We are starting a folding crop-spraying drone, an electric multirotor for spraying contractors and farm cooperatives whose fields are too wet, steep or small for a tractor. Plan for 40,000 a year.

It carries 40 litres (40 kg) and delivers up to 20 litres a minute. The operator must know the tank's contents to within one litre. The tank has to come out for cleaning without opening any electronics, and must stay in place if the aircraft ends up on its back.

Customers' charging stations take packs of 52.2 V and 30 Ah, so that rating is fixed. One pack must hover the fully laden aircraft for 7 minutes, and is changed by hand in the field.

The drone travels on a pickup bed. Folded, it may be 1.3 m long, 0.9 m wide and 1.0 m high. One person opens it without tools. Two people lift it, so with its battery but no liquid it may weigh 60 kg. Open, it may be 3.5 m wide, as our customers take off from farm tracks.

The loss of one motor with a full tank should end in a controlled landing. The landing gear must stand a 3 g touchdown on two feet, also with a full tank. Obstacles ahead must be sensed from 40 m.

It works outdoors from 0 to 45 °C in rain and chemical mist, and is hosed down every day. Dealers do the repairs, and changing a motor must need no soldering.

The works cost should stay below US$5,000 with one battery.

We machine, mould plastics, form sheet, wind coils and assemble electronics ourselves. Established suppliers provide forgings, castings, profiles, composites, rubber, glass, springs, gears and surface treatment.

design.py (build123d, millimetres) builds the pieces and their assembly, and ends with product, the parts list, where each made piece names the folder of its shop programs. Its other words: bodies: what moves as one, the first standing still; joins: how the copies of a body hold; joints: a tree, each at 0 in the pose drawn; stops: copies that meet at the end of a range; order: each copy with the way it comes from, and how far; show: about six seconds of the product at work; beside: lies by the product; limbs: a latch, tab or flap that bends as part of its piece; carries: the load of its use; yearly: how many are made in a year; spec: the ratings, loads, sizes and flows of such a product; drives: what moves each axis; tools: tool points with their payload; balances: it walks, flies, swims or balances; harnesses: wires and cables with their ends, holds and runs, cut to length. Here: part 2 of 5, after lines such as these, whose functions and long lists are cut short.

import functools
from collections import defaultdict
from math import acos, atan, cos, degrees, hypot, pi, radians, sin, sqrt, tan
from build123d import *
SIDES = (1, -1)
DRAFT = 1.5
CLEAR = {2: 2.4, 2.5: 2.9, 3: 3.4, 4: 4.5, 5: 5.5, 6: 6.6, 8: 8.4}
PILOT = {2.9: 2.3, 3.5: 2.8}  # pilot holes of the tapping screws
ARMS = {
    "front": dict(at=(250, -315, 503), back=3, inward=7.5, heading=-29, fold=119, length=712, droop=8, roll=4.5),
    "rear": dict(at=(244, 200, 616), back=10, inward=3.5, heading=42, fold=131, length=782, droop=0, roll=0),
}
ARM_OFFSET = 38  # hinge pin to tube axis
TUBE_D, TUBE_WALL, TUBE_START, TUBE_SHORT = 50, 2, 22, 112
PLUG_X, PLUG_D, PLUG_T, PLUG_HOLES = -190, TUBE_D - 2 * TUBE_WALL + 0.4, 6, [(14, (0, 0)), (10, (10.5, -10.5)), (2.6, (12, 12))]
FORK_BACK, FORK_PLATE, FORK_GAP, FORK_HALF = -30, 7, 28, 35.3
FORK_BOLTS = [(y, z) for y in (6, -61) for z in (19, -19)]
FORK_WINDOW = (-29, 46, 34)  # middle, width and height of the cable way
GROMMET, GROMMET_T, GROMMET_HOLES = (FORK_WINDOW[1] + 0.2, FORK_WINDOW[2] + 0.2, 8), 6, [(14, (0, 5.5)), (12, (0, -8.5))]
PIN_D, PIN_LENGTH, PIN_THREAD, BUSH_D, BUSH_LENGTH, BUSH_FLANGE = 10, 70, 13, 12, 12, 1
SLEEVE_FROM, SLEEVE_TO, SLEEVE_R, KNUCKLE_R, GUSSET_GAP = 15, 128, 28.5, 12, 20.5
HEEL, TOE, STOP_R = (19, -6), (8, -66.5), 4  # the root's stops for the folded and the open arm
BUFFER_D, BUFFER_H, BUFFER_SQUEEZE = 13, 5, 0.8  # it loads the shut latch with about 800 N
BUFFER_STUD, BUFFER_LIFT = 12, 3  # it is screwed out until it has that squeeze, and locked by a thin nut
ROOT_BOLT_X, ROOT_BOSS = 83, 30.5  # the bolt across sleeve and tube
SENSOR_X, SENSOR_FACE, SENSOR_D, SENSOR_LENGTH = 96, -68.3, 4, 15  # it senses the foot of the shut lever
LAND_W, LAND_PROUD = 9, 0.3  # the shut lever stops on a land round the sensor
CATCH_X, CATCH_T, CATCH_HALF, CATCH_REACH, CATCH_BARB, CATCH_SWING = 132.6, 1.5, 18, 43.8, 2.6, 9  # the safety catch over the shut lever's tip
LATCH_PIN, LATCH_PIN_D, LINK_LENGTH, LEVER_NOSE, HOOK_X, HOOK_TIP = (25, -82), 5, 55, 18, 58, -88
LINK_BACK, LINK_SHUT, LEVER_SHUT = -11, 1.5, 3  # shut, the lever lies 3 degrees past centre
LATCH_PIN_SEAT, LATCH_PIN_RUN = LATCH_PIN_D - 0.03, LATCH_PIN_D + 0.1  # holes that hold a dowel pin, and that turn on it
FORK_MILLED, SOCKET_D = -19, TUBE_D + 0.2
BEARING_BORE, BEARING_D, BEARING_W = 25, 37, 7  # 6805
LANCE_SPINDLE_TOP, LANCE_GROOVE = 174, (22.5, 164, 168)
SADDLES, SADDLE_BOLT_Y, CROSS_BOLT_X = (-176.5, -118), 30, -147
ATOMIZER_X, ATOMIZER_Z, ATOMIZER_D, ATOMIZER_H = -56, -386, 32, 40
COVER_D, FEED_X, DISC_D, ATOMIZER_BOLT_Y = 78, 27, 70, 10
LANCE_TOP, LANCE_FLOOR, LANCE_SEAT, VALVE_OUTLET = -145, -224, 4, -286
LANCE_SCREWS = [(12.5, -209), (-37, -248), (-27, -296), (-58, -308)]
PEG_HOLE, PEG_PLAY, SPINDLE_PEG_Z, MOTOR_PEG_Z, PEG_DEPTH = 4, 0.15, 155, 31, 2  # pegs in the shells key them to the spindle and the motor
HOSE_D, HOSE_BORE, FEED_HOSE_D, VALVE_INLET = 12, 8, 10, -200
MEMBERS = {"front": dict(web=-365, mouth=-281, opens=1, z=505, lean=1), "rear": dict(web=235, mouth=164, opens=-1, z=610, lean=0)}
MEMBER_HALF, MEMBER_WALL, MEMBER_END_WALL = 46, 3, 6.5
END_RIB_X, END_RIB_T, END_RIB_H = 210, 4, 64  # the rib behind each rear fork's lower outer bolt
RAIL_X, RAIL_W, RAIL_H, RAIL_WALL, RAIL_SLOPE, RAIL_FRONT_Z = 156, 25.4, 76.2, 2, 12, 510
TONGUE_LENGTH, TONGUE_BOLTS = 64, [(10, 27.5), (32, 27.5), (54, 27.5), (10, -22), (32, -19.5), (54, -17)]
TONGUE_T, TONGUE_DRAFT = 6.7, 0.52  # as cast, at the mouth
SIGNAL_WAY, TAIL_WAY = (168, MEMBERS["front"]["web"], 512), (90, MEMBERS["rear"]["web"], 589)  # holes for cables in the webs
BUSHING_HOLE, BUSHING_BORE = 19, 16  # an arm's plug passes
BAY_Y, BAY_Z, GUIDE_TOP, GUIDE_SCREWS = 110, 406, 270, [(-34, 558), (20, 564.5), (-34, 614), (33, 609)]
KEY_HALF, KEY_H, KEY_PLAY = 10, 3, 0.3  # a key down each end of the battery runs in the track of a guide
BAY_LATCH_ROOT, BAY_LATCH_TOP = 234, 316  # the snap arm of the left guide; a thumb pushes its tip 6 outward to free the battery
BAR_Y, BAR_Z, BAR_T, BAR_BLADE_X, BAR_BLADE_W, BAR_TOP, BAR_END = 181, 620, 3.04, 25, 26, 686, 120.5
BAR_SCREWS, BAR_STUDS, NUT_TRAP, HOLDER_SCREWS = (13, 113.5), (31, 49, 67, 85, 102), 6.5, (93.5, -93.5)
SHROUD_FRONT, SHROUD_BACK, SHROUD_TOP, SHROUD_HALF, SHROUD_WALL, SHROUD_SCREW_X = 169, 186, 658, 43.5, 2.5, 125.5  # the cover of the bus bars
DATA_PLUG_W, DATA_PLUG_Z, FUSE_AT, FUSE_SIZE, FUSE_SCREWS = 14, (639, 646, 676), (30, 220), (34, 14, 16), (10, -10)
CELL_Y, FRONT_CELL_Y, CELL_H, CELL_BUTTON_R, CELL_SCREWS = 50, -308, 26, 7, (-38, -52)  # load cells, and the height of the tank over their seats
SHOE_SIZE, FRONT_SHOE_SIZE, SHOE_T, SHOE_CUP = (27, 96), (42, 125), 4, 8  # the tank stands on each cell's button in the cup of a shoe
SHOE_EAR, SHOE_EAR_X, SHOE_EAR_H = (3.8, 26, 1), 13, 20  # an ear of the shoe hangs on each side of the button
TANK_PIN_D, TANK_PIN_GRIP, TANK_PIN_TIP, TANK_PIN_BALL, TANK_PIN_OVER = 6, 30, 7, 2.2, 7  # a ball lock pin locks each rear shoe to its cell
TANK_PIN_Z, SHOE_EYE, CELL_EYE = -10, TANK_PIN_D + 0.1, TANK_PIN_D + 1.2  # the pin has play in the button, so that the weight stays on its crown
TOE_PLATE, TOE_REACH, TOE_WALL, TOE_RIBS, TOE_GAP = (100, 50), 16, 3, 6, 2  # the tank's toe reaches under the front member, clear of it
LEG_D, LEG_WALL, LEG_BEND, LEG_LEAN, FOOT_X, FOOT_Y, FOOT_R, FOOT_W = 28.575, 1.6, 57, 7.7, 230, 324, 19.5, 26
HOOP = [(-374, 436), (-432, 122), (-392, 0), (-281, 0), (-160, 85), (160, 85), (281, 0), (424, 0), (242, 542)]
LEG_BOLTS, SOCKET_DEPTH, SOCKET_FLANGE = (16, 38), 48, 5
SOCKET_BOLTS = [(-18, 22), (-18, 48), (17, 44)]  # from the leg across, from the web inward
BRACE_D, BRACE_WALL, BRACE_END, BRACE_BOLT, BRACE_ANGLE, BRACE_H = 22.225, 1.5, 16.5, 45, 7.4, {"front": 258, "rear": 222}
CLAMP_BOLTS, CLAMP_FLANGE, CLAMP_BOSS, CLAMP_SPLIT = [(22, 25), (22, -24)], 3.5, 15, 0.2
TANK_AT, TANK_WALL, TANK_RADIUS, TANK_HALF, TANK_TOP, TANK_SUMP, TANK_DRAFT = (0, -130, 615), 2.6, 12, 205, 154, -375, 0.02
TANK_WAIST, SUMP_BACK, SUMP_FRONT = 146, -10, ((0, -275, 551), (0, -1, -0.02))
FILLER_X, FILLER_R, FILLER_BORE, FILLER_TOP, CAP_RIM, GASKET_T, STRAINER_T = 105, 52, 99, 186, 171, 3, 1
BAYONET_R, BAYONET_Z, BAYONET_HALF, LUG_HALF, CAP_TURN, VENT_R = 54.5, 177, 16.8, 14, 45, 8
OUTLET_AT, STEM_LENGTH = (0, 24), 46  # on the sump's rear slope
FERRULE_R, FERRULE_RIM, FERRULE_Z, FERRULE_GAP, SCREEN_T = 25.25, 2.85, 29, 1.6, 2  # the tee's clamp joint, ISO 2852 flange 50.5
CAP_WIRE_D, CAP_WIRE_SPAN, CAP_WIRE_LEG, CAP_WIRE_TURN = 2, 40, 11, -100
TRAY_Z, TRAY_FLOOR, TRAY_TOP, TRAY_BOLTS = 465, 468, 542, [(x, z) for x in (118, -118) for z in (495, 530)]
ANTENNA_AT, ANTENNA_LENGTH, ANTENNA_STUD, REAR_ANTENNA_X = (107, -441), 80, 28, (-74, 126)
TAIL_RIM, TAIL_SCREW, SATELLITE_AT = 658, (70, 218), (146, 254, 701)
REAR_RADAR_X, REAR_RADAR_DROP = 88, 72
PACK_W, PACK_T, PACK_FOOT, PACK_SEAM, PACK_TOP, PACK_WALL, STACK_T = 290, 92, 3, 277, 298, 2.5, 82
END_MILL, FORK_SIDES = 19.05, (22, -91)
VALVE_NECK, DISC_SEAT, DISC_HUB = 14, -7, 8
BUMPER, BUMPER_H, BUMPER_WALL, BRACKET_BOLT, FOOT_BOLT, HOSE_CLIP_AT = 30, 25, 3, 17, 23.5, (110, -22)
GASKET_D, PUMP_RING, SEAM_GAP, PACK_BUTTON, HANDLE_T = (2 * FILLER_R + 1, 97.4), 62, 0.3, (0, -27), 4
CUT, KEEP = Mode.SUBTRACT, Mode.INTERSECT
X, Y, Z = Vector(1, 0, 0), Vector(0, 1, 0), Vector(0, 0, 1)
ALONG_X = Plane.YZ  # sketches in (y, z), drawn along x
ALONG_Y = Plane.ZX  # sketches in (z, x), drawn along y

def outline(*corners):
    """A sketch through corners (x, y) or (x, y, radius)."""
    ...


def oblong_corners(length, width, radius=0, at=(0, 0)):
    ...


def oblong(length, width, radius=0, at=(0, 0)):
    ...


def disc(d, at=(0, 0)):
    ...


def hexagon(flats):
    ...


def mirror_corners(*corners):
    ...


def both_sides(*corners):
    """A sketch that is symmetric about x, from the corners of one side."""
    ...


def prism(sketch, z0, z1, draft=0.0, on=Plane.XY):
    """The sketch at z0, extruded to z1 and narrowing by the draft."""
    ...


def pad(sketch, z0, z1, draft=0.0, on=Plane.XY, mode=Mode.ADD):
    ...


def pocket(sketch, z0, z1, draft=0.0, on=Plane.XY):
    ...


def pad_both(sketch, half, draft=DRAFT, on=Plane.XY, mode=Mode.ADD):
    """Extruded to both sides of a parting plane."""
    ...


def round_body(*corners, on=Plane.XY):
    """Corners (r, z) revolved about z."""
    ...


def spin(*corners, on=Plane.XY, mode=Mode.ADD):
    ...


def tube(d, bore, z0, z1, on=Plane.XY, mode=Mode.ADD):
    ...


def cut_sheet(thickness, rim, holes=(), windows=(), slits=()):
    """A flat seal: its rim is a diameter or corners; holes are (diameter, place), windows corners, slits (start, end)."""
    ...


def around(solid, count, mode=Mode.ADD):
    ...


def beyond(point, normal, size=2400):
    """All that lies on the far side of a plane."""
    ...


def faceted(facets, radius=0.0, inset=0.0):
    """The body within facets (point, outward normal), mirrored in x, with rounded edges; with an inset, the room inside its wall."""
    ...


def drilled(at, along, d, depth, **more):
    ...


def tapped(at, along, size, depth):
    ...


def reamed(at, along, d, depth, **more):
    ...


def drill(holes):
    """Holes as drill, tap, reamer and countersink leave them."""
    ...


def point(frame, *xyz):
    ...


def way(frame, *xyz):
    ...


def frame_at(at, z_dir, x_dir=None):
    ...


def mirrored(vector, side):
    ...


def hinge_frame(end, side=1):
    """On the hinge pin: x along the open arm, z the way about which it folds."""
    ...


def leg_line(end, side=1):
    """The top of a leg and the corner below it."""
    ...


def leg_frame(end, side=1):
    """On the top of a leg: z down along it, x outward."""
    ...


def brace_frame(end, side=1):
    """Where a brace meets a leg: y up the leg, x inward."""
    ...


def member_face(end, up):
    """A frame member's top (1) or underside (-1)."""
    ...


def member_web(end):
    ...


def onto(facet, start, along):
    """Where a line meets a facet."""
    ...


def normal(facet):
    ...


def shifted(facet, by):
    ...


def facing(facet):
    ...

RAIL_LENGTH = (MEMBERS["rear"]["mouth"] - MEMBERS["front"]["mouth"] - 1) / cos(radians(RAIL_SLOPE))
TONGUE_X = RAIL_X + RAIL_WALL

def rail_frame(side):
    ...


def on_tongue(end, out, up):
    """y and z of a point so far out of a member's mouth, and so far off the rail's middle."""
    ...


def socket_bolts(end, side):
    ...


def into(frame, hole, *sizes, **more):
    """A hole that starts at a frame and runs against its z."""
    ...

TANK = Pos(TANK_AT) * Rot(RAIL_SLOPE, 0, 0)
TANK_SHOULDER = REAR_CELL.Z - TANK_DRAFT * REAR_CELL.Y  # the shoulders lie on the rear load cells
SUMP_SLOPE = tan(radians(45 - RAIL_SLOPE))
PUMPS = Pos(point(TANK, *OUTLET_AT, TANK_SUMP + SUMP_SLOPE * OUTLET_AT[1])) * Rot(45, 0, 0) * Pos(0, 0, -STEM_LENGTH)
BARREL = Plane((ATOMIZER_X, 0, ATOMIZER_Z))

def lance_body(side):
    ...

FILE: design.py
def lance_shell(side):
    """The halves close round the spindle, the valve's neck and the atomizer motor."""
    r, (groove, upper, lower), grip = BEARING_BORE / 2, LANCE_GROOVE, ATOMIZER_D / 2
    body = lance_body(side)
    with BuildPart() as part:
        add(body)
        pocket(outline((-197, -12), (-206, -30, 6), (-290.6, -62.5, 6), (-331, -69), (-331, -37.2, 6), (-299.3, -19.5, 6), (-220, -19.5), (-216, -12)), 0, side * 11.5, 10, ALONG_Y)
        spin((0, LANCE_TOP + 2), (r, LANCE_TOP + 2), (r, -150), (14.6, -151), (14.6, -159), (r, -160), (r, -upper - 0.1), (groove / 2 + 0.1, -upper - 0.2),
             (groove / 2 + 0.1, 0.2 - lower), (r, 0.1 - lower), (r, -173), (13, -175), (13, -186.5), (18.5, -198.5), (18.5, LANCE_FLOOR + 3.8), (VALVE_NECK / 2, LANCE_FLOOR + 3),
             (VALVE_NECK / 2, LANCE_FLOOR - 1), (0, LANCE_FLOOR - 1), mode=CUT)
        spin((0, 63.5), (18, 60.8, 2), (18, 34), (grip, 33), (grip, 29), (18, 28), (18, 8), (grip, 7), (grip, -1), (0, -1), on=BARREL, mode=CUT)
        for at, seat in (((-SPINDLE_PEG_Z, 0), r), ((ATOMIZER_Z + MOTOR_PEG_Z, ATOMIZER_X), grip)):
            pad(disc(PEG_HOLE - PEG_PLAY, at), side * (seat + 3), side * (seat - PEG_DEPTH), 0.6, ALONG_Y)
        for x, z in LANCE_SCREWS:
            if side > 0:
                add(prism(disc(6.4, (z, x)), 22, 0, 0.6, ALONG_Y).intersect(body))
                pocket(disc(PILOT[2.9], (z, x)), 0, 10.5, 0, ALONG_Y)
            else:
                add(prism(disc(9.6, (z, x)), -22, 0, 1, ALONG_Y).intersect(body))
                pocket(disc(3.2, (z, x)), 0, -LANCE_SEAT, -1, ALONG_Y)
                pocket(disc(6, (z, x)), -LANCE_SEAT, -24, -1, ALONG_Y)
        add(beyond(Y * side * CLAMP_SPLIT, Y * side), mode=KEEP)
    return part.part


def make_lance_shell():
    return lance_shell(1)


def make_lance_lid():
    return lance_shell(-1)


def make_solenoid_valve():
    with BuildPart() as part:
        spin((0, VALVE_INLET), (4, VALVE_INLET), (4, LANCE_FLOOR + 6), (8.5, LANCE_FLOOR + 6), (8.5, LANCE_FLOOR + 3.2), (VALVE_NECK / 2, LANCE_FLOOR + 3.2),
             (VALVE_NECK / 2, LANCE_FLOOR),
             (10, LANCE_FLOOR), (10, -238), (12.5, -239), (12.5, -247), (9, -248), (9, VALVE_OUTLET), (HOSE_BORE / 2, VALVE_OUTLET),
             (HOSE_BORE / 2, VALVE_OUTLET - 11), (0, VALVE_OUTLET - 11))
        spin((0, -14), (15, -14, 2), (15, 12, 2), (9, 12), (9, 18, 2), (0, 18), on=Plane((0, 0, -266), z_dir=X))  # coil
        pad(oblong(7, 8, 1, (-9, 0)), LANCE_FLOOR + 4, LANCE_FLOOR + 6)  # foot of its socket
        pocket(disc(5.5), VALVE_INLET, VALVE_OUTLET - 12)
    return part.part


def make_lance_hose():
    top, foot, across = VALVE_OUTLET, ATOMIZER_Z + 3, ATOMIZER_X + FEED_X
    with BuildPart() as part:
        with BuildLine():
            FilletPolyline((0, 0, top), (0, 0, top - 26), (across, 0, foot + 26), (across, 0, foot), radius=45)
        with BuildSketch(Plane.XY.offset(top)):
            Circle(HOSE_D / 2)
            Circle(HOSE_BORE / 2, mode=CUT)
        sweep()
    return part.part


def make_hose_clip():
    with BuildPart() as part:
        tube(HOSE_D + 0.9, HOSE_D, -2.5, 2.5)
        pad(oblong(4, 4, 1, (HOSE_D / 2 + 2.1, 0)), -2.5, 2.5)
    return part.part


def make_atomizer_motor():
    with BuildPart() as part:
        spin((3.1, 0), (ATOMIZER_D / 2, 0), (ATOMIZER_D / 2, ATOMIZER_H, 2), (0, ATOMIZER_H), (0, 34), (3.1, 34))
        for s in SIDES:
            pocket(disc(3, (0, s * ATOMIZER_BOLT_Y)), 0, 7)
            pocket(disc(PEG_HOLE, (MOTOR_PEG_Z, 0)), s * ATOMIZER_D / 2, s * (ATOMIZER_D / 2 - PEG_DEPTH - 0.5), on=ALONG_Y)
    return part.part


def make_atomizer_rotor():
    with BuildPart() as part:
        spin((0, 33.9), (3.05, 33.9), (3.05, -0.1), (4, -0.1), (4, DISC_SEAT), (2.5, DISC_SEAT), (2.5, DISC_SEAT - 16), (0, DISC_SEAT - 16))
        pocket(oblong(2, 6, 0, (3, 0)), DISC_SEAT, DISC_SEAT - 16)  # driving flat
    return part.part


def make_atomizer_cover():
    r = COVER_D / 2
    with BuildPart() as part:
        spin((4.6, 0), (r - 0.5, 0, 2), (r, -10), (r - 2, -10), (r - 2.4, -2.5, 1), (4.6, -2.5))
        pad(disc(HOSE_BORE + 0.3, (FEED_X, 0)), 0, 14, 0.6)
        pocket(disc(5.4, (FEED_X, 0)), -2.5, 14, 0.6)
        for s in SIDES:
            pocket(disc(CLEAR[3], (0, s * ATOMIZER_BOLT_Y)), -2.5, 0)
    return part.part


def make_atomizer_disc():
    """Vanes throw the liquid against a ring of teeth."""
    floor = DISC_SEAT - DISC_HUB + 2.5
    with BuildPart() as part:
        spin((0, DISC_SEAT), (5.5, DISC_SEAT), (5.8, floor, 1), (DISC_D / 2, floor), (DISC_D / 2, floor - 2.5), (0, floor - 2.5))
        around(prism(oblong(20, 1.5, 0, (20, 0)), floor, floor + 2.5, 2), 12)
        around(prism(disc(2, (DISC_D / 2 - 1.8, 0)), floor, floor + 6, 2), 36)
        add(prism(disc(5.1), DISC_SEAT, floor - 3).cut(prism(oblong(2, 6, 0, (3.05, 0)), DISC_SEAT, floor - 3)), mode=CUT)
    return part.part


# ---------------------------------------------------------------- arm, hinge and latch
def sensor_frame(droop):
    """On the face of the lock sensor, in the root's frame: z toward the lever."""
    return frame_at((SENSOR_X, SENSOR_FACE, HOOK_X * tan(radians(droop))), -Y)


def arm_tube(end):
    arm = ARMS[end]
    sensor = point(Rot(-arm["roll"], 0, 0) * Pos(0, ARM_OFFSET, 0) * sensor_frame(arm["droop"]), 0, 0, -SENSOR_LENGTH / 2)
    with BuildPart() as part:
        tube(TUBE_D, TUBE_D - 2 * TUBE_WALL, TUBE_START, arm["length"] - TUBE_SHORT, ALONG_X)
        pocket(disc(CLEAR[5], (arm["length"] + CROSS_BOLT_X, 0)), -30, 30)
        pocket(disc(5.1, (ROOT_BOLT_X, 0)), -30, 30)
        pocket(disc(SENSOR_D + 1.5, (sensor.Z, sensor.X)), -30, 30, on=ALONG_Y)
    return part.part


def make_front_arm_tube():
    return arm_tube("front")


def make_rear_arm_tube():
    return arm_tube("rear")


TUBE_PLUG = dict(thickness=PLUG_T, rim=PLUG_D, holes=PLUG_HOLES, slits=[(at, end) for (_, at), end in zip(PLUG_HOLES, ((-24, 0), (17, -17), (17, 17)))])


def make_tube_plug():
    """It shuts the tube against spray, and grips the harness, the hose and the lock sensor's lead."""
    return cut_sheet(**TUBE_PLUG)


SLEEVE = Plane((0, -ARM_OFFSET, 0), x_dir=Y, z_dir=X)
KNUCKLE_HALF = FORK_GAP - BUSH_FLANGE - 0.05


def root_bolt_frame(droop):
    """On the tube's axis: z along the cross bolt, which stands parallel to the rotors and so sets the pod's roll."""
    return Pos(ROOT_BOLT_X, -ARM_OFFSET, 0) * Rot(ARMS["front"]["roll"] * droop / ARMS["front"]["droop"], 0, 0)


def root_holes(droop):
    pin = way(Rot(0, -droop, 0), Z)
    return [reamed(pin * KNUCKLE_HALF, -pin, BUSH_D, 2 * KNUCKLE_HALF + 2, countersink=BUSH_D + 1), into(sensor_frame(droop), drilled, SENSOR_D + 0.1, 9),
            *[into(root_bolt_frame(droop) * Rot(turn, 0, 0) * Pos(0, 0, ROOT_BOSS), drilled, 5.1, 8) for turn in (0, 180)]]


def arm_root(droop, raw):
    """The tube is bonded and bolted in the sleeve. Two gussets and a web lead the flight moment into the knuckle beside it."""
    r, on_pin = SLEEVE_R, Rot(0, -droop, 0)
    hook, lift = HOOK_X / cos(radians(droop)), HOOK_X * tan(radians(droop))
    with BuildPart() as part:
        pad_both(outline((2, 10.5), (90, -29.5), (SLEEVE_FROM + 1, -ARM_OFFSET), (-8, -8)), KNUCKLE_HALF, 1)
        room = prism(oblong(2 * GUSSET_GAP + 1, 200), 14, -26, 1, ALONG_Y)
        flank = prism(outline((0, 14), (0, -5), (14, -4.5), (22, -10), (24, -24), (100, -24), (100, 14)), -30, 30)
        add(flank.intersect(room, on_pin * room).solid().cut(on_pin * prism(outline((-9, 0), (KNUCKLE_R - 0.05, 0), (KNUCKLE_R + 0.4, -10), (-9, -10)), -30, 30)), mode=CUT)
        for s in SIDES:
            add(beyond(point(on_pin, 0, 0, s * KNUCKLE_HALF), way(on_pin, Z * s)), mode=CUT)
        pad(disc(2 * KNUCKLE_R), -KNUCKLE_HALF, KNUCKLE_HALF, on=on_pin)
        add([on_pin * prism(oblong(27, 5, 1.5, (0, 11.2)), 14, -4, 1, ALONG_Y), on_pin * prism(oblong(30, 29), -13, -9, 20, ALONG_X)], mode=CUT)  # waist
        pocket(oblong(40, 2 * GUSSET_GAP + 1, 2, (-29.7, 0)), -12, SLEEVE_FROM + 2, 1, ALONG_X)
        spin((0, SLEEVE_FROM), (22, SLEEVE_FROM), (r, SLEEVE_FROM + 0.4), (r, 64), (r + 2, 66), (r + 2, 70), (r, 72), (r, 92), (r + 2, 94), (r + 2, 99), (r - 1, 101),
             (r - 1, SLEEVE_TO - 0.4), (25.6, SLEEVE_TO), (0, SLEEVE_TO), on=SLEEVE)
        for s in SIDES:
            pad(disc(13), s * (r - 3), s * ROOT_BOSS, 8, root_bolt_frame(droop))
            pad(oblong(34, 6, 2.5, (SLEEVE_TO - 19, -ARM_OFFSET)), s * (r - 3), s * (r + 5), 8)  # ridge along the sleeve
        heel = prism(outline((HEEL[0] - 5, -13), (HEEL[0] + STOP_R + 0.2, -13), (HEEL[0] + STOP_R - 0.1, HEEL[1] + STOP_R, STOP_R),
                             (HEEL[0] - STOP_R, HEEL[1] + STOP_R, 2)), -9, 9, on=on_pin)
        add(heel.intersect(on_pin * prism(oblong(13, 80), -14, 0, 3, ALONG_Y)))
        toe = prism(oblong(8.6, 14, 2, (TOE[1], 0)), SLEEVE_FROM + 7, 0, 1, ALONG_X)
        add(toe.cut(on_pin * beyond((TOE[0], 0, 0), -X), *[beyond((SLEEVE_FROM + 3.5, 0, 0), (1, 0, s * 0.03)) for s in SIDES]))
        for s in SIDES:
            if (high := 7 + s * lift) > 0:
                claw = outline((hook + 2.5, -58), (hook, -76), (hook, -83.8), (hook + 2.6, -86.6), (hook + 2.6, -92), (hook - 8.5, -92), (hook - 9, -58))
                add(prism(claw, 0, s * high, max(s * droop, 2)).cut(beyond((0, HOOK_TIP, 0), (0, -1, s * 0.01))))
                pocket(disc(3, (hook - 3.8, -69)), s * high, s * (high - 5), 2)
            if s * droop > 0:  # a drooping sleeve meets the lever beside the crest of its rib
                face = SENSOR_FACE - LAND_PROUD - abs(lift) * tan(radians(0.6))
                pad(oblong(LAND_W, 4.4, 1, (SENSOR_X, face + 2.2)), 0, lift + s * LAND_W / 2, 0.6)
            for d, outer, inner in ((10.8 - abs(droop) / 10, 30, 14), (7.4, 14, 0)):  # stepped core pins
                pocket(disc(d, (-s * (inner + 30) / 2 * sin(radians(droop)), 0)), s * outer, s * inner, 0.6)
        spin((0, -12), (22.9, -12), (22.5, SLEEVE_FROM), (22.8, TUBE_START + 0.4), (23.6, TUBE_START + 0.4), (24.7, SLEEVE_TO + 1), (0, SLEEVE_TO + 1), on=SLEEVE, mode=CUT)
        if not raw:
            spin((0, TUBE_START), (SOCKET_D / 2, TUBE_START), (SOCKET_D / 2, SLEEVE_TO - 0.5), (SOCKET_D / 2 + 1, SLEEVE_TO + 0.5), (0, SLEEVE_TO + 0.5), on=SLEEVE, mode=CUT)
            drill(root_holes(droop))
    return part.part


def make_front_arm_root_left(raw=False):
    return arm_root(ARMS["front"]["droop"], raw)


def make_front_arm_root_right(raw=False):
    return arm_root(-ARMS["front"]["droop"], raw)


def make_rear_arm_root(raw=False):
    return arm_root(ARMS["rear"]["droop"], raw)


def make_lever_catch():
    """A collar on the tube, with a springy tongue whose barb clicks over the tip of the shut lever; a thumb bends it back to open."""
    r, back = TUBE_D / 2 + 0.05, CATCH_X + CATCH_T
    with BuildPart() as part:
        pad(both_sides((0, CATCH_HALF), (-CATCH_REACH - 7, CATCH_HALF, 2), (-CATCH_REACH - 12, 7, 3)), back, CATCH_X, 2)
        pad(disc(2 * (r + CATCH_T)), back, SLEEVE_TO, 1)
        pocket(disc(2 * r), back, SLEEVE_TO)
        barb = prism(outline((CATCH_X, -CATCH_REACH), (CATCH_X - CATCH_BARB, -CATCH_REACH - 0.05), (CATCH_X - CATCH_BARB, -CATCH_REACH - 0.8), (CATCH_X, -CATCH_REACH - 5.5)),
                     -CATCH_HALF, CATCH_HALF, on=ALONG_Y)
        add(barb.intersect(prism(oblong(120, 2 * CATCH_HALF - 1), CATCH_X, SLEEVE_TO, 2)))
    return part.part


BUFFER_SEAT = (TOE[0] + BUFFER_SQUEEZE - BUFFER_H - BUFFER_LIFT, TOE[1], 0)
FORK_HOLES = [reamed((0, 0, FORK_HALF), -Z, PIN_D, 2 * FORK_HALF + 2, countersink=PIN_D + 1), tapped(BUFFER_SEAT, -X, 4, 11),
              *[reamed((*LATCH_PIN, s * FORK_HALF), -Z * s, LATCH_PIN_SEAT, 10, countersink=LATCH_PIN_D + 0.8) for s in SIDES]]


def hinge_fork(end, raw):
    fold, face = radians(ARMS[end]["fold"]), FORK_BACK + FORK_PLATE
    with BuildPart() as part:
        pad(oblong(130, 2 * FORK_HALF + 1.9, 0, (-35, 0)), FORK_BACK, 34, 0.7, ALONG_X)
        pocket(oblong(150, 2 * FORK_GAP - 0.4, 0, (-35, 0)), 34, face, 1, ALONG_X)
        pad(outline((FORK_BACK, FORK_SIDES[0]), (-12, FORK_SIDES[0] - 0.4, 10), (13, 9, 13), (10, -16, 10), (-6, -36, 14), (4, -62, 10), (32.5, -75, 7),
                    (32.5, FORK_SIDES[1] + 1.4, 7),
                    (FORK_BACK, FORK_SIDES[1])), -40, 40, mode=KEEP)
        pad(oblong(6.6, 16, 1.5, (18.2, 0)), face, HEEL[0] * cos(fold) - HEEL[1] * sin(fold) - STOP_R, 1, ALONG_X)  # stop of the folded arm
        pad(oblong(10, 15, 3, BUFFER_SEAT[1:]), face, BUFFER_SEAT[0], 1, ALONG_X)  # seat of the open arm
        pocket(oblong(*FORK_WINDOW[1:], GROMMET[2], (FORK_WINDOW[0], 0)), face, FORK_BACK, 2, ALONG_X)
        pocket(oblong(4.6, 9, 2, BUFFER_SEAT[1:]), FORK_BACK, face + 6, 2, ALONG_X)
        for at in FORK_BOLTS:
            pocket(disc(CLEAR[6] + 0.4, at), face, FORK_BACK, 2, ALONG_X)
        if not raw:
            for s in SIDES:
                for z0, z1 in ((FORK_GAP - 3, FORK_GAP), (FORK_HALF, FORK_HALF + 3)):
                    pocket(oblong(60, 140, 0, (FORK_MILLED + 30, -35)), s * z0, s * z1)
            drill(FORK_HOLES)
    return part.part


def make_front_hinge_fork(raw=False):
    return hinge_fork("front", raw)


def make_rear_hinge_fork(raw=False):
    return hinge_fork("rear", raw)


HINGE_GROMMET = dict(thickness=GROMMET_T, rim=oblong_corners(*GROMMET), holes=GROMMET_HOLES,
                     slits=[(at, (at[0], s * (GROMMET[1] / 2 + 1))) for (_, at), s in zip(GROMMET_HOLES, SIDES)])


def make_hinge_grommet():
    """It fills the fork's window once the plugs have gone through; it grips the harness above, and the hose slides through below as the arm folds."""
    return cut_sheet(**HINGE_GROMMET)


LINK_HOLES = [*[drilled((0, 0, s * (FORK_GAP - 0.4)), -Z * s, LATCH_PIN_RUN, 7) for s in SIDES], reamed((LINK_LENGTH, 0, 14.8), -Z, LATCH_PIN_SEAT, 32)]


def make_latch_link(raw=False):
    wide, tip = FORK_GAP - 0.2, LINK_LENGTH + 7
    with BuildPart() as part:
        pad(outline((wide, -7), (wide, 9, 6), (15, 38, 6), (15, tip), (-15, tip), (-15, 38, 6), (-wide, 9, 6), (-wide, -7)), LINK_BACK, 6, 1, ALONG_Y)
        pad(outline((-7, -12), (tip, -12), (tip, 6.01, 6), (-7, 6.01, 6)), -30, 30, mode=KEEP)
        pocket(outline((wide - 4.6, -9), (wide - 4.6, 8, 3), (10.6, 37, 9), (10.6, tip + 2), (-10.6, tip + 2), (-10.6, 37, 9), (4.6 - wide, 8, 3),
                       (4.6 - wide, -9)), 7, LINK_BACK + 3, 1, ALONG_Y)
        pocket(oblong(20.6, 30, 0, (0, LINK_LENGTH + 4)), LINK_BACK + 3, LINK_BACK, 1, ALONG_Y)
        if not raw:
            drill(LINK_HOLES)
    return part.part


LEVER_HOLES = [drilled((0, 0, 10), -Z, LATCH_PIN_RUN, 22)]


def make_latch_lever(raw=False):
    with BuildPart() as part:
        pad_both(disc(12), 10)
        pad_both(oblong(LEVER_NOSE + STOP_R, 2 * STOP_R, STOP_R - 0.01, (-(LEVER_NOSE + STOP_R) / 2, 0)), 9.5)
        pad_both(outline((0, -4), (34, -1, 20), (52, -5, 0.5), (52, -0.5, 2), (34, 3.6, 20), (21, 3, 2), (19.5, 10.6, 1.5), (14.5, 10.6, 1.5), (13, 3.5, 2), (0, 4)), 8)
        pad_both(disc(4), 11, -DRAFT, mode=CUT)
        if not raw:
            drill(LEVER_HOLES)
    return part.part


# ---------------------------------------------------------------- frame
def front_cell_frame():
    top = member_face("front", 1)
    return frame_at(onto(top, (0, FRONT_CELL_Y, 0), Z), normal(top), normal(top).cross(X))


def fuse_frame():
    floor = facing(shifted(member_face("rear", -1), -MEMBER_WALL))
    return frame_at(onto(floor, FUSE_AT, Z), normal(floor), X)


def member_holes(end):
    holes = []
    for side in SIDES:
        hinge = hinge_frame(end, side)
        holes += [tapped(point(hinge, FORK_BACK, *at), -way(hinge, X), 6, 18) for at in FORK_BOLTS]
        holes += [tapped((side * TONGUE_X, *on_tongue(end, *at)), X * side, 6, 10) for at in TONGUE_BOLTS]
        holes += [tapped(at, -normal(member_face(end, -1)), 5, 10) for at in socket_bolts(end, side)]
    if end == "front":
        holes += [tapped(onto(member_web(end), (x, 0, z), Y), -normal(member_web(end)), 5, 13) for x, z in TRAY_BOLTS]
        return holes + [into(front_cell_frame() * Pos(0, y, 0), drilled, PILOT[3.5], 6) for y in CELL_SCREWS]
    holes += [into(fuse_frame() * Pos(x, 0, -MEMBER_WALL) * Rot(180, 0, 0), drilled, 4, 5) for x in FUSE_SCREWS]
    return holes + [drilled(onto(member_face(end, 1), mirrored(TAIL_SCREW, s), Z), -Z, PILOT[3.5], 6) for s in SIDES]


def member_body(end, inset=0.0):
    m, hinge = MEMBERS[end], hinge_frame(end)
    seat = (point(hinge, FORK_BACK, 0, 0), way(hinge, X))
    facets = [member_web(end), member_face(end, 1), member_face(end, -1), ((240, m["mouth"], 0), (1, -0.03 * m["opens"], 0))]
    return faceted([*[shifted(f, -inset) for f in facets], shifted(seat, -inset * MEMBER_END_WALL / MEMBER_WALL), ((0, m["mouth"] + inset * m["opens"], 0), Y * m["opens"])])


def cable_way(end, side):
    """The window in a fork's seat."""
    at = point(hinge_frame(end, side), FORK_BACK - 2, FORK_WINDOW[0], 0)
    return prism(Pos(at.Y, at.Z) * Rot(0, 0, -ARMS[end]["back"]) * oblong(36, 31, 10), side * 280, at.X - side * 24, 1, ALONG_X)

def frame_member(end, raw):
    """A tub that opens toward the tank. The hinge forks seat on its slanted ends, and two tongues reach into each rail."""
    m = MEMBERS[end]
    web, mouth, opens, middle = m["web"], m["mouth"], m["opens"], m["z"]
    deep, floor = abs(mouth - web), web + opens * 1.5
    with BuildPart() as part:
        add(member_body(end))
        add(member_body(end, MEMBER_WALL), mode=CUT)
        for side in SIDES:
            hinge, inside = hinge_frame(end, side), member_body(end, 1).cut(beyond((0, mouth, 0), Y * opens))
            for y, z in FORK_BOLTS:
                at = point(hinge, FORK_BACK - 8, y, z)
                boss = prism(oblong(9, 19, 3, (at.Z, at.X + side * 3)), at.Y - opens * 24, at.Y + opens * 8, 0.6, ALONG_Y)
                add(boss.intersect(beyond(point(hinge, FORK_BACK - 15, 0, 0), way(hinge, X)), inside))
            wedge = prism(oblong(200, TONGUE_T + 2 * deep * tan(radians(TONGUE_DRAFT)), 0, (middle, side * (TONGUE_X + 2.7))), web, mouth + opens * (TONGUE_LENGTH + 1), TONGUE_DRAFT, ALONG_Y)
            reach = inside.fuse(beyond((0, mouth, 0), Y * opens))
            for corners in (((-deep, 60), (0, 60), (0, 36.4), (TONGUE_LENGTH, 35.4, 3), (TONGUE_LENGTH, 19.2, 3), (-4, 18), (-deep, 16)),
                            ((-deep, -60), (0, -60), (0, -36.4), (TONGUE_LENGTH, -22.4, 3), (TONGUE_LENGTH, -10.2, 3), (-4, -9), (-deep, -7.5))):
                add(prism(outline(*[(*on_tongue(end, *c[:2]), *c[2:]) for c in corners]), side * (TONGUE_X - 10), side * (TONGUE_X + 15), on=ALONG_X).intersect(wedge, reach))
            for across in {bolt[0] for bolt in SOCKET_BOLTS}:  # lands for the leg socket's bolts
                add(prism(oblong(13, 12, 3, (middle - MEMBER_HALF + 2, side * (leg_line(end)[0].X + across))), web, mouth, 0.6, ALONG_Y).intersect(inside))
            add(prism(oblong(100, 3.4, 0, (middle, side * 136)), web, web + opens * 24, 1, ALONG_Y).intersect(inside))  # rib
            if end == "rear":  # it leads the pull of the fork's lower outer bolt into the floor
                add(prism(oblong(2 * END_RIB_H, END_RIB_T, 0, (middle - MEMBER_HALF, side * END_RIB_X)), mouth, web, -DRAFT, ALONG_Y).intersect(inside))
            add(cable_way(end, side), mode=CUT)
        if end == "front":
            for x, z in TRAY_BOLTS:
                pad(disc(10, (z, x)), floor, web + 10, 3, ALONG_Y)
            windows = [oblong(36, 150, 10, (middle + 13, 0)), *[disc(BUSHING_HOLE + 0.4, (SIGNAL_WAY[2], s * SIGNAL_WAY[0])) for s in SIDES]]
        else:
            windows = [*[disc(4, (BAR_Z, x)) for x in HOLDER_SCREWS], *[disc(BUSHING_HOLE + 0.4, (TAIL_WAY[2], s * TAIL_WAY[0])) for s in SIDES]]
            pocket(oblong(12, 2 * SHROUD_HALF + 3, 0, (middle + MEMBER_HALF, 0)), mouth, BAR_Y + 6, 2, ALONG_Y)  # the bus bars' blades come up here
        for window in windows:
            pocket(window, web + opens * 5, web - opens * 2, 2, ALONG_Y)
        if not raw:
            for side in SIDES:
                pocket(oblong(140, 6, 0, (middle, side * (TONGUE_X - 3))), mouth + opens * 0.3, mouth + opens * (TONGUE_LENGTH + 8), on=ALONG_Y)
            drill(member_holes(end))
    return part.part


def make_front_frame_member(raw=False):
    return frame_member("front", raw)


def make_rear_frame_member(raw=False):
    return frame_member("rear", raw)


def rail_holes(side):
    local = rail_frame(side).inverse()
    return [*[drilled(point(local, side * RAIL_X, *on_tongue(end, *at)), X * side, 6.2, 4) for end in MEMBERS for at in TONGUE_BOLTS],
            *[drilled(point(local, side * RAIL_X, BAY_Y + y, z), X * side, PILOT[3.5], 4) for y, z in GUIDE_SCREWS],
            *[drilled((0, CELL_Y + y, RAIL_H / 2), -Z, PILOT[3.5], 4) for y in CELL_SCREWS],
            drilled((side * RAIL_W / 2, *HOSE_CLIP_AT), -X * side, PILOT[3.5], 4)]


def side_rail(side):
    half, mitre = RAIL_LENGTH / 2, 50 * tan(radians(RAIL_SLOPE))
    with BuildPart() as part:
        pad(oblong(RAIL_H, RAIL_W, RAIL_WALL), -half - 20, half + 20, on=ALONG_Y)
        pocket(oblong(RAIL_H - 2 * RAIL_WALL, RAIL_W - 2 * RAIL_WALL), -half - 20, half + 20, on=ALONG_Y)
        pad(outline((half + mitre, 50), (mitre - half, 50), (-mitre - half, -50), (half - mitre, -50)), -20, 20, on=ALONG_X, mode=KEEP)
        drill(rail_holes(side))
    return part.part


def make_side_rail_left():
    return side_rail(1)


def make_side_rail_right():
    return side_rail(-1)


TRACK_HALF, TRACK_CREST = KEY_HALF + KEY_PLAY, RAIL_X - PACK_W / 2 - KEY_PLAY
TRACK_FLOOR = TRACK_CREST - KEY_H


def track_core():
    """The hollow behind a guide's track, into which the latch springs back."""
    return prism(oblong(2 * TRACK_HALF, 400, 0, (0, 200)), 0, TRACK_FLOOR - 3, 3)


def battery_guide(side):
    """x along the rail, y up from the battery's seat, z inward from the rail. The left one latches over the top of the battery's key."""
    half, top, arm, catch = PACK_T / 2 + BUMPER_WALL + 0.5, GUIDE_TOP, TRACK_HALF - 1.8, PACK_SEAM - 0.08
    with BuildPart() as part:
        pad(outline((half + 3.3, -4, 3), (half + 3.3, top, 3), (-half - 3.3, top, 3), (-half - 3.3, -4, 3)), 0, 24, 1)
        pocket(outline((half + 0.4, -0.4), (half + 0.4, top + 5), (-half - 0.4, top + 5), (-half - 0.4, -0.4)), 24, 3, 1)
        pad(oblong(2 * TRACK_HALF + 6.4, top + 1, 0, (0, top / 2 - 1.5)), 3, TRACK_CREST, 1)
        groove = both_sides((0, TRACK_HALF), (top - 12, TRACK_HALF), (top, TRACK_HALF + 2))
        pocket(Rot(0, 0, 90) * groove, TRACK_CREST, TRACK_FLOOR, 1)
        add(track_core(), mode=CUT)
        if side > 0:
            pocket(oblong(2 * TRACK_HALF - 0.2, 100, 0, (0, BAY_LATCH_ROOT + 50)), TRACK_FLOOR, TRACK_FLOOR - 3, 1)
            pad(oblong(2 * arm, BAY_LATCH_TOP - BAY_LATCH_ROOT + 8, 3, (0, (BAY_LATCH_TOP + BAY_LATCH_ROOT) / 2 - 4)), TRACK_FLOOR - 3, TRACK_FLOOR, 1)
            press = TRACK_FLOOR + KEY_PLAY + 0.05  # below its barb it bears on the key
            pad(outline((catch - 12, TRACK_FLOOR), (catch - 8, press), (catch, press), (catch + 0.05, TRACK_CREST), (catch + 1.5, TRACK_CREST), (catch + 10, TRACK_FLOOR)),
                0.3 - arm, arm - 0.3, on=ALONG_X)
        for y, z in (on_tongue("rear", *at) for at in TONGUE_BOLTS):
            if abs(y - BAY_Y) > TRACK_HALF:
                pocket(disc(12, (side * (BAY_Y - y), z - BAY_Z)), 0, 3)  # for the heads of the rail's screws
        for y, z in GUIDE_SCREWS:
            pocket(disc(4, (-side * y, z - BAY_Z)), 0, 3)
    return part.part


def make_battery_guide_left():
    return battery_guide(1)


def make_battery_guide_right():
    return battery_guide(-1)


HOLDER_DEPTH = MEMBERS["rear"]["web"] - MEMBER_WALL - BAR_Y


def make_bus_bar_holder():
    with BuildPart() as part:
        pad(oblong(262, 28, 5), 0, HOLDER_DEPTH, 1)
        pocket(oblong(257, 23, 2.5), 0, HOLDER_DEPTH - 3, 1)
        pad(oblong(2.5, 24), HOLDER_DEPTH, HOLDER_DEPTH + 8, 2)  # barrier between the poles
        for x in HOLDER_SCREWS:
            pad(oblong(2.4, 24, 0, (x, 0)), HOLDER_DEPTH - 3, 0, 0.55)
            pad(disc(8, (x, 0)), HOLDER_DEPTH - 3, 0, 0.55)
            pocket(disc(PILOT[3.5], (x, 0)), 0, 12)
            pocket(disc(4.6, (x, 0)), HOLDER_DEPTH, 15, 0.55)
        for s in SIDES:
            for x in (*BAR_SCREWS, SHROUD_SCREW_X):
                pad(disc(7, (s * x, 0)), HOLDER_DEPTH - 3, HOLDER_DEPTH - 9, 1)
                pocket(disc(PILOT[3.5], (s * x, 0)), HOLDER_DEPTH, HOLDER_DEPTH - 9)
            for x in BAR_STUDS:  # traps for the terminals' lock nuts
                pad(disc(13, (s * x, 0)), HOLDER_DEPTH - 3, HOLDER_DEPTH - NUT_TRAP - 2, 2)
                pocket(Pos(s * x, 0) * hexagon(8.3), HOLDER_DEPTH, HOLDER_DEPTH - NUT_TRAP, 0.6)
                pocket(disc(6, (s * x, 0)), HOLDER_DEPTH - NUT_TRAP, HOLDER_DEPTH - NUT_TRAP - 2)
    return part.part


BLADE_EDGES = [BAR_BLADE_X + s * BAR_BLADE_W / 2 for s in SIDES]
BAR_OUTLINE = [(5, -11, 2), (BAR_END, -11, 2), (BAR_END, 11, 2), (BLADE_EDGES[0], 11, 2), *[(x, BAR_TOP - BAR_Z, 3) for x in BLADE_EDGES], (BLADE_EDGES[1], 11, 2), (5, 11, 2)]
BAR_HOLES = [*[(4, (x, 0)) for x in BAR_SCREWS], *[(CLEAR[5], (x, 0)) for x in BAR_STUDS]]


def make_bus_bar():
    with BuildPart() as part:
        pad(outline(*BAR_OUTLINE), 0, BAR_T)
        for d, at in BAR_HOLES:
            pocket(disc(d, at), 0, BAR_T)
    return part.part


def shroud_body(inset=0.0):
    low, high, half = BAR_Z - 20 - 2 * inset, BAR_Z + 17 - inset, 134 - inset
    face = both_sides((SHROUD_TOP - inset, SHROUD_HALF - inset, 3.5 - inset), (high, SHROUD_HALF - inset, 1 + inset), (high, half, 3.5 - inset), (low, half))
    return prism(face, SHROUD_BACK, SHROUD_FRONT + inset, 1, ALONG_Y)


def make_bus_bar_cover():
    """A hood over bars and lugs, open below for the wires. Its neck fills the member's notch, and steadies the two blades."""
    with BuildPart() as part:
        add(shroud_body())
        add(shroud_body(SHROUD_WALL), mode=CUT)
        for s in SIDES:
            pocket(oblong(8, BAR_BLADE_W + 0.7, 0, (SHROUD_TOP, s * BAR_BLADE_X)), SHROUD_BACK, BAR_Y - BAR_T - 0.1, 1, ALONG_Y)
            pad(disc(8, (BAR_Z, s * SHROUD_SCREW_X)), SHROUD_FRONT + SHROUD_WALL, BAR_Y, 1, ALONG_Y)
            pocket(disc(4.2, (BAR_Z, s * SHROUD_SCREW_X)), BAR_Y, SHROUD_FRONT, 0.6, ALONG_Y)
        pocket(oblong(8, DATA_PLUG_W + 0.7, 0, (SHROUD_TOP, 0)), SHROUD_BACK, SHROUD_FRONT + SHROUD_WALL, 1, ALONG_Y)
        pocket(disc(4, (DATA_PLUG_Z[1], 0)), SHROUD_FRONT + SHROUD_WALL, SHROUD_FRONT, on=ALONG_Y)
    return part.part


def data_plug_body(play=0.0):
    front = SHROUD_FRONT + SHROUD_WALL
    return prism(oblong(DATA_PLUG_W + 2 * play, BAR_Y - front + 2 * play, 1, (0, (BAR_Y + front) / 2)), DATA_PLUG_Z[0], DATA_PLUG_Z[2] + 4 * play)


def make_battery_data_plug():
    """It stands between the blades, and joins the battery's management board to the bus."""
    with BuildPart() as part:
        add(data_plug_body())
        chamfer(part.edges().group_by(Axis.Z)[-1], 0.9)
        pocket(disc(PILOT[3.5], (DATA_PLUG_Z[1], 0)), SHROUD_FRONT, BAR_Y - 1.5, on=ALONG_Y)
    return part.part


def make_supply_fuse():
    with BuildPart() as part:
        pad(oblong(*FUSE_SIZE[:2], 3), 0, FUSE_SIZE[2])
        for x in FUSE_SCREWS:
            pocket(disc(PILOT[3.5], (x, 0)), 0, 8)
    return part.part


def make_load_cell():
    """A bending beam, screwed down at one end, with its button over the origin. A pin through the button's eye loads it upward."""
    top = CELL_H - SHOE_T
    with BuildPart() as part:
        pad(outline((-60, 0), (-26, 0), (-26, 1.5), (8, 1.5), (8, 12), (-30, 12), (-30, 6), (-60, 6)), -10, 10, on=ALONG_X)
        pocket(oblong(18, 6, 2.5, (-14, 6.8)), -10, 10, on=ALONG_X)
        spin((0, 12), (CELL_BUTTON_R, 12), (CELL_BUTTON_R, top - CELL_BUTTON_R * TANK_DRAFT, 0.8), (0, top))
        pocket(disc(CELL_EYE, (0, CELL_H + TANK_PIN_Z)), -10, 10, on=ALONG_X)
        for y in CELL_SCREWS:
            pocket(disc(4, (0, y)), 0, 6)
    return part.part


# ---------------------------------------------------------------- landing gear
def make_landing_hoop():
    with BuildPart() as part:
        with BuildLine():
            FilletPolyline(*HOOP, radius=LEG_BEND)
        with BuildSketch(Plane(Vector(HOOP[0]), x_dir=Z, z_dir=Vector(HOOP[1]) - Vector(HOOP[0]))):
            Circle(LEG_D / 2)
            Circle(LEG_D / 2 - LEG_WALL, mode=CUT)
        sweep()
        for top, knee in (HOOP[:2], HOOP[:-3:-1]):
            for down in LEG_BOLTS:
                pocket(disc(CLEAR[5], tuple(Vector(top) + (Vector(knee) - Vector(top)).normalized() * down)), -20, 20)
    return part.part


SOCKET_R = LEG_D / 2 + 4.2


def socket_seat(end, side):
    """The member's underside, in the leg's frame."""
    local, (at, out) = leg_frame(end, side).inverse(), member_face(end, -1)
    return point(local, at), way(local, out)


def socket_flank(down):
    return SOCKET_R - (down + 20) * tan(radians(1))


def socket_holes(end, side):
    local, out = leg_frame(end, side).inverse(), normal(socket_seat(end, side))
    return [*[drilled(point(local, at), out, CLEAR[5], SOCKET_FLANGE + 1) for at in socket_bolts(end, side)],
            *[drilled((socket_flank(down), 0, down), -X, CLEAR[5], 2 * SOCKET_R) for down in LEG_BOLTS]]


def leg_socket(end, side, raw):
    seat = socket_seat(end, side)
    inward = -side * MEMBERS[end]["opens"]  # the way along y in which the member lies
    with BuildPart() as part:
        pad(outline((21, -inward * 21, 19), (34, inward * 44, 6), (34, inward * 68, 6), (-30, inward * 70, 6), (-30, inward * 24, 6), (-21, -inward * 21, 19)), -40, 40, 0.6)
        add(beyond(*shifted(seat, SOCKET_FLANGE)), mode=CUT)
        pad(disc(2 * SOCKET_R), -20, SOCKET_DEPTH, 1)
        gusset = prism(oblong(6, 62, 0, (0, inward * 31)), -30, SOCKET_DEPTH, 1)
        foot = onto(shifted(seat, SOCKET_FLANGE), (0, inward * 58, 0), Z)
        add(gusset.cut(beyond(foot, (0, inward * (40 - foot.Z), 42))))
        add(beyond(*seat), mode=KEEP)
        pocket(disc(LEG_D + 1), SOCKET_DEPTH, -30, 0.55)
        if not raw:
            drill(socket_holes(end, side))
    return part.part


def make_front_leg_socket_left(raw=False):
    return leg_socket("front", 1, raw)


def make_front_leg_socket_right(raw=False):
    return leg_socket("front", -1, raw)


def make_rear_leg_socket_left(raw=False):
    return leg_socket("rear", 1, raw)


def make_rear_leg_socket_right(raw=False):
    return leg_socket("rear", -1, raw)


def brace_half(end):
    return brace_frame(end).position.X - BRACE_END


def brace_holes(end):
    across, r = way(brace_frame(end), Z), BRACE_D / 2
    holes = [drilled(X * s * (brace_frame(end).position.X - BRACE_BOLT) + across * r, -across, CLEAR[4], BRACE_D + 1) for s in SIDES]
    if end == "rear":
        holes += [drilled((x, 0, r), -Z, CLEAR[6], BRACE_D + 1) for x in REAR_ANTENNA_X]
        holes += [drilled((REAR_RADAR_X + BRACKET_BOLT, r, 0), -Y, CLEAR[4], BRACE_D + 1)]
    return holes


def brace(end):
    with BuildPart() as part:
        tube(BRACE_D, BRACE_D - 2 * BRACE_WALL, -brace_half(end), brace_half(end), ALONG_X)
        drill(brace_holes(end))
    return part.part


def make_front_brace():
    return brace("front")


def make_rear_brace():
    return brace("rear")


BRACE_WAY = Vector(cos(radians(BRACE_ANGLE)), sin(radians(BRACE_ANGLE)))


def brace_clamp_body(side):
    with BuildPart() as part:
        spin((0, -32), (LEG_D / 2 + 3, -31), (LEG_D / 2 + 3, 31), (0, 32), on=ALONG_Y)
        spin((0, 0), (BRACE_D / 2 + 3, 0), (BRACE_D / 2 + 3, 55), (0, 56), on=Plane((0, 0, 0), x_dir=Z * -side, z_dir=BRACE_WAY))
        pad(outline((10, 30), (26, 30.5, 4), (40, 12), (40, -4), (26, -29.5, 4), (10, -30)), 0, side * CLAMP_FLANGE, 2)
        pad(disc(9.5, tuple(BRACE_WAY * BRACE_BOLT)), side * 10, side * CLAMP_BOSS, 2)
    return part.part


def brace_clamp(side):
    body = brace_clamp_body(side)
    with BuildPart() as part:
        add(body)
        add(beyond(Z * side * CLAMP_SPLIT, Z * side), mode=KEEP)
        pocket(disc(LEG_D), -40, 40, on=ALONG_Y)
        pocket(disc(BRACE_D + 0.3), 0, 60, on=Plane((0, 0, 0), x_dir=Z * -side, z_dir=BRACE_WAY))
        for at in (*CLAMP_BOLTS, tuple(BRACE_WAY * BRACE_BOLT)):
            pocket(disc(CLEAR[4] + 0.3, at), 0, side * 16, 0.6)
    return part.part


def make_brace_clamp_left():
    return brace_clamp(1)


def make_brace_clamp_right():
    return brace_clamp(-1)


def make_foot_pad():
    """A slit rubber collar; a bolt through its lugs draws it shut."""
    with BuildPart() as part:
        spin((LEG_D / 2, -FOOT_W / 2), (FOOT_R, -FOOT_W / 2, 2), (FOOT_R, FOOT_W / 2, 2), (LEG_D / 2, FOOT_W / 2))
        pad(oblong(11, 12, 2, (0, FOOT_R + 2)), -8, 8)
        pocket(oblong(1.5, 20, 0, (0, FOOT_R)), -FOOT_W, FOOT_W)
        pocket(disc(CLEAR[4], (FOOT_BOLT, 0)), -8, 8, on=ALONG_X)
    return part.part


# ---------------------------------------------------------------- tank and pumps
def tank_body(inset=0.0):
    def ridge(x, z, across, up, rear, front):
        """Two facets that meet on the parting plane and fall away from it."""
        return [((x, 0, z), (across, rear, up)), ((x, 0, z), (across, -front, up))]

    def upright(*facets):
        """Facets given in the aircraft's frame."""
        return [(point(TANK.inverse(), p), way(TANK.inverse(), n)) for p, n in facets]

    upper = [*ridge(0, TANK_TOP, 0, 1, 0.28, 0.05), *ridge(TANK_HALF, 116, 1, 1, 0.28, 0.09), *ridge(TANK_HALF, 0, 1, 0, 0.03, 0.03),
             *ridge(TANK_HALF, TANK_SHOULDER + 18, 1, -1, 0.05, 0.05), *ridge(0, TANK_SHOULDER, 0, -1, TANK_DRAFT, TANK_DRAFT),
             *upright((point(front_cell_frame(), 0, 0, CELL_H), -Z), ((0, 46, 0), Y), ((0, -357, 0), -Y), ((0, -357, 658), (0, -1, -0.2)),
                      ((118, -357, 0), (1, -0.52, 0)), ((170, 46, 0), (1, 1, 0)))]
    lower = [((0, 0, 60), Z), *ridge(TANK_WAIST, 0, 1, -0.05, 0.03, 0.03), *ridge(92, TANK_SUMP, 1, -0.8, 0.55, 0.33), *ridge(0, TANK_SUMP, 0, -1, SUMP_SLOPE, 0.37),
             *upright(((0, SUMP_BACK, 0), Y), SUMP_FRONT, ((0, -271, 333), (0, -1, -1)), ((80, -272, 0), (1, -1, 0)))]
    trough = [((0, -8, TANK_TOP), (0, 0.17, -1)), ((14, -8, TANK_TOP), (1, 0.2, -1)), ((0, 0, 200), Z), ((0, -300, 0), -Y), ((0, 20, 0), Y)]
    r, grown = FILLER_R - inset, [shifted(f, inset) for f in trough]
    neck = round_body((0, 120), (r + 8, 120), (r + 6, 162, 3), (r, 169 - inset / 2), (r, FILLER_TOP + inset), (0, FILLER_TOP + inset),
                      on=Plane((FILLER_X, 0, 0), x_dir=(1, 1, 0), z_dir=Z))
    body = faceted(upper, TANK_RADIUS, inset).cut(faceted(grown, 6 + inset)).solid()
    for added, blend in ((faceted(lower, TANK_RADIUS, inset), 3), (neck, 3)):
        joined = body.fuse(added).solid()
        body = joined.fillet(blend + inset, new_edges(body, added, combined=joined))
    return body


TANK_HOLES = [drilled(point(TANK.inverse() * PUMPS, 0, 0, STEM_LENGTH), way(TANK.inverse() * PUMPS, Z), 25, 6),
              drilled((FILLER_X, 0, FILLER_TOP), -Z, FILLER_BORE, 24)]  # the neck blows thicker than the body, and is bored to take the strainer


def bayonet_ribs():
    """Two ribs on the neck; a lug of the cap clicks in under each, between a detent and a stop."""
    z, stop = BAYONET_Z, LUG_HALF + 0.5
    rib = prism(outline((z, -BAYONET_HALF), (z + 2.2, -BAYONET_HALF), (z + 2.2, BAYONET_HALF), (z - 4, BAYONET_HALF), (z - 4, stop), (z, stop), (z, -stop),
                        (z - 0.4, -stop - 1)), 40, 60, on=ALONG_Y)
    rib = rib.intersect(round_body((FILLER_R - 1, 160), (BAYONET_R, 160), (BAYONET_R, 190), (FILLER_R - 1, 190))).solid()
    return [Pos(FILLER_X, 0, 0) * Rot(0, 0, turn) * rib for turn in (0, 180)]


def make_tank():
    with BuildPart() as part:
        add([tank_body(), *bayonet_ribs()])
        add(tank_body(TANK_WALL), mode=CUT)
        drill(TANK_HOLES)
    return part.part


def shoe_eye(side):
    return prism(disc(SHOE_EYE, (0, TANK_PIN_Z)), 0, side * 60, on=ALONG_X)


def shoe_plate(size):
    """A rimmed plate with the cup for a load cell's button."""
    r, rim = CELL_BUTTON_R + 0.5, -SHOE_T - SHOE_CUP
    pad(oblong(*size, 4), 0, rim + 1.5, 1)
    pocket(oblong(*[side - 5.6 for side in size], 1.5), rim + 1.5, -SHOE_T, 1)
    spin((r, -SHOE_T), (r + 2.3, rim), (r + 4.4, rim), (r + 4.6, -SHOE_T))


def make_tank_shoe():
    """Welded under the tank, it spreads a load cell's force; its cup leads the button in and locates the tank, and its ears take the lock pin."""
    with BuildPart() as part:
        shoe_plate(SHOE_SIZE)
        for side in SIDES:
            pad(oblong(*SHOE_EAR, (side * SHOE_EAR_X, 0)), 0, -SHOE_EAR_H, 1)
            pocket(oblong(2.6, 8, 1, (side * (SHOE_EAR_X - 1.8), 0)), 0, -SHOE_T, 2)  # cores the ear's root
            add(shoe_eye(side), mode=CUT)
        chamfer(part.edges().group_by(Axis.Z)[0], 0.5)
    return part.part


def make_front_tank_shoe():
    """Wider, to spare the tank's wall; ribs lead the force from its cup to its rim. The toe holds the tank down here, so it has no ears."""
    cup, tip = CELL_BUTTON_R + 4, 2 - SHOE_T - SHOE_CUP
    with BuildPart() as part:
        shoe_plate(FRONT_SHOE_SIZE)
        for turn, length in zip((0, 90), FRONT_SHOE_SIZE):
            reach = length / 2 - 1.5
            for s in SIDES:
                pad(Rot(0, 0, turn) * oblong(reach - cup, 2.4, 0, (s * (reach + cup) / 2, 0)), -SHOE_T, tip, 1)
    return part.part


def make_tank_toe():
    """Welded to the tank's front wall: y up, z forward. As the tank's rear is let down, its ledge swings in under the front member."""
    width, height = TOE_PLATE
    pitch = (width - 10) / (TOE_RIBS - 1)
    with BuildPart() as part:
        pad(oblong(width, height, 3, (0, 1.5 - height / 2)), 0, TOE_WALL, 1)
        pad(oblong(width - 4, 4, 1, (0, -2)), TOE_WALL, TOE_REACH, 1)
        for k in range(TOE_RIBS):
            pad(oblong(2.2, height - 6, 0, ((k - (TOE_RIBS - 1) / 2) * pitch, -height / 2)), TOE_WALL, TOE_REACH, 1)
        pocket(outline((-5, TOE_REACH), (-height, TOE_WALL + 1), (-height, TOE_REACH)), -width / 2, width / 2, on=ALONG_X)  # the ribs slide past the member
        pocket(outline((0, TOE_REACH - 2), (0, TOE_REACH), (-1.2, TOE_REACH)), -width / 2, width / 2, on=ALONG_X)  # lead-in
    return part.part


def make_tank_pin():
    """A ball lock pin, its shoulder on z = 0."""
    r, tip = TANK_PIN_D / 2, -TANK_PIN_GRIP - TANK_PIN_TIP
    with BuildPart() as part:
        spin((0, tip), (r - 0.9, tip), (r, tip + 0.9), (r, 0), (5, 0), (5, 2), (9, 2, 1.5), (9, 15, 1.5), (3, 15), (3, 18.5, 0.6), (0, 18.5))
        with Locations(*[(s * (TANK_PIN_OVER - TANK_PIN_BALL) / 2, 0, -TANK_PIN_GRIP - TANK_PIN_BALL / 2) for s in SIDES]):
            Sphere(TANK_PIN_BALL / 2)
    return part.part


def ferrule(face, out, neck):
    """Corners (r, z) of a clamp flange, from its neck to the rim of its face."""
    return (neck, face - out * (FERRULE_RIM + (FERRULE_R - neck) * tan(radians(20)))), (FERRULE_R, face - out * FERRULE_RIM), (FERRULE_R, face)


def make_tank_outlet():
    """Welded round the sump's hole; the tee is clamped to it, and comes off to drain the tank and rinse the screen."""
    face = FERRULE_Z + FERRULE_GAP
    with BuildPart() as part:
        spin((13, STEM_LENGTH), (17.3, STEM_LENGTH), *ferrule(face, -1, 17.5), (14.5, face))
    return part.part


def make_outlet_screen():
    with BuildPart() as part:
        tube(2 * FERRULE_R - 1, 26, -SCREEN_T / 2, SCREEN_T / 2)
        spin((13, 0), (14.65, 0), (14.15, 5), (13, 5))  # its collar is pushed into the outlet
        pad(disc(27), -0.2, 0.2)
        add([prism(oblong(3.6, 3.6, 0, (4.4 * i, 4.4 * j)), -1, 1) for i in range(-2, 3) for j in range(-2, 3) if abs(i * j) < 4], mode=CUT)
    return part.part


def make_outlet_clamp():
    """A V-band with its screw."""
    r, lip = FERRULE_R + 0.4, FERRULE_R - 3.5
    flank = [FERRULE_GAP / 2 + FERRULE_RIM + (FERRULE_R - at) * tan(radians(20)) for at in (r, lip)]
    with BuildPart() as part:
        spin(*mirror_corners((r, flank[0]), (lip, flank[1]), (lip, flank[1] + 1), (r + 1, flank[0] + 0.7)))
        pad(disc(6, (0, -r - 3.5)), -11, 11, on=Plane((0, 0, 0), x_dir=-Z, z_dir=X))
        pad(Pos(0, -r - 3.5) * hexagon(7), 11, 15, on=Plane((0, 0, 0), x_dir=-Z, z_dir=X))
    return part.part


NECK_RIM = FILLER_TOP + 0.06  # the trimmed neck stands a little high
GASKET_SQUEEZE = 0.3 * GASKET_T  # closed-cell foam, on each side of the strainer's flange
STRAINER_SEAT = NECK_RIM + GASKET_T - GASKET_SQUEEZE
CAP_SEAT = STRAINER_SEAT + STRAINER_T + GASKET_T - GASKET_SQUEEZE
GASKET_SEAT = GASKET_D[1] / 2 + 0.4  # each gasket is stretched onto its seat


def cap_windows():
    """The room over each lug, from its ramp up through the crown."""
    catch = BAYONET_Z - CAP_SEAT
    band = round_body((FILLER_R + 0.6, catch - 4), (BAYONET_R + 0.9, catch - 4), (BAYONET_R + 1.15, 4), (FILLER_R + 0.3, 4))
    over = prism(outline((4, -LUG_HALF - 0.5), (catch, -LUG_HALF - 0.1), (catch, -2), (catch - 2.6, LUG_HALF + 0.1), (4, LUG_HALF + 0.5)), 40, 60, on=ALONG_Y)
    return [Rot(0, 0, turn) * over.intersect(band).solid() for turn in (0, 180)]


CAP_WIRE = Rot(0, 0, CAP_WIRE_TURN) * Pos(BAYONET_R + 8.4, 0, -8) * Rot(-15, 0, 0)
CAP_HOLES = [drilled(point(CAP_WIRE, -5, s * CAP_WIRE_SPAN / 2, 0), -way(CAP_WIRE, X), CAP_WIRE_D - 0.15, 8) for s in SIDES]


def make_cap_wire():
    """The bail on the cap's skirt, to hang it by."""
    half = CAP_WIRE_SPAN / 2
    with BuildPart() as part:
        with BuildLine():
            FilletPolyline((-CAP_WIRE_LEG, -half), (0, -half), (0, half), (-CAP_WIRE_LEG, half), radius=1.5 * CAP_WIRE_D)
        with BuildSketch(Plane((-CAP_WIRE_LEG, -half, 0), z_dir=X)):
            Circle(CAP_WIRE_D / 2)
        sweep()
    return part.part
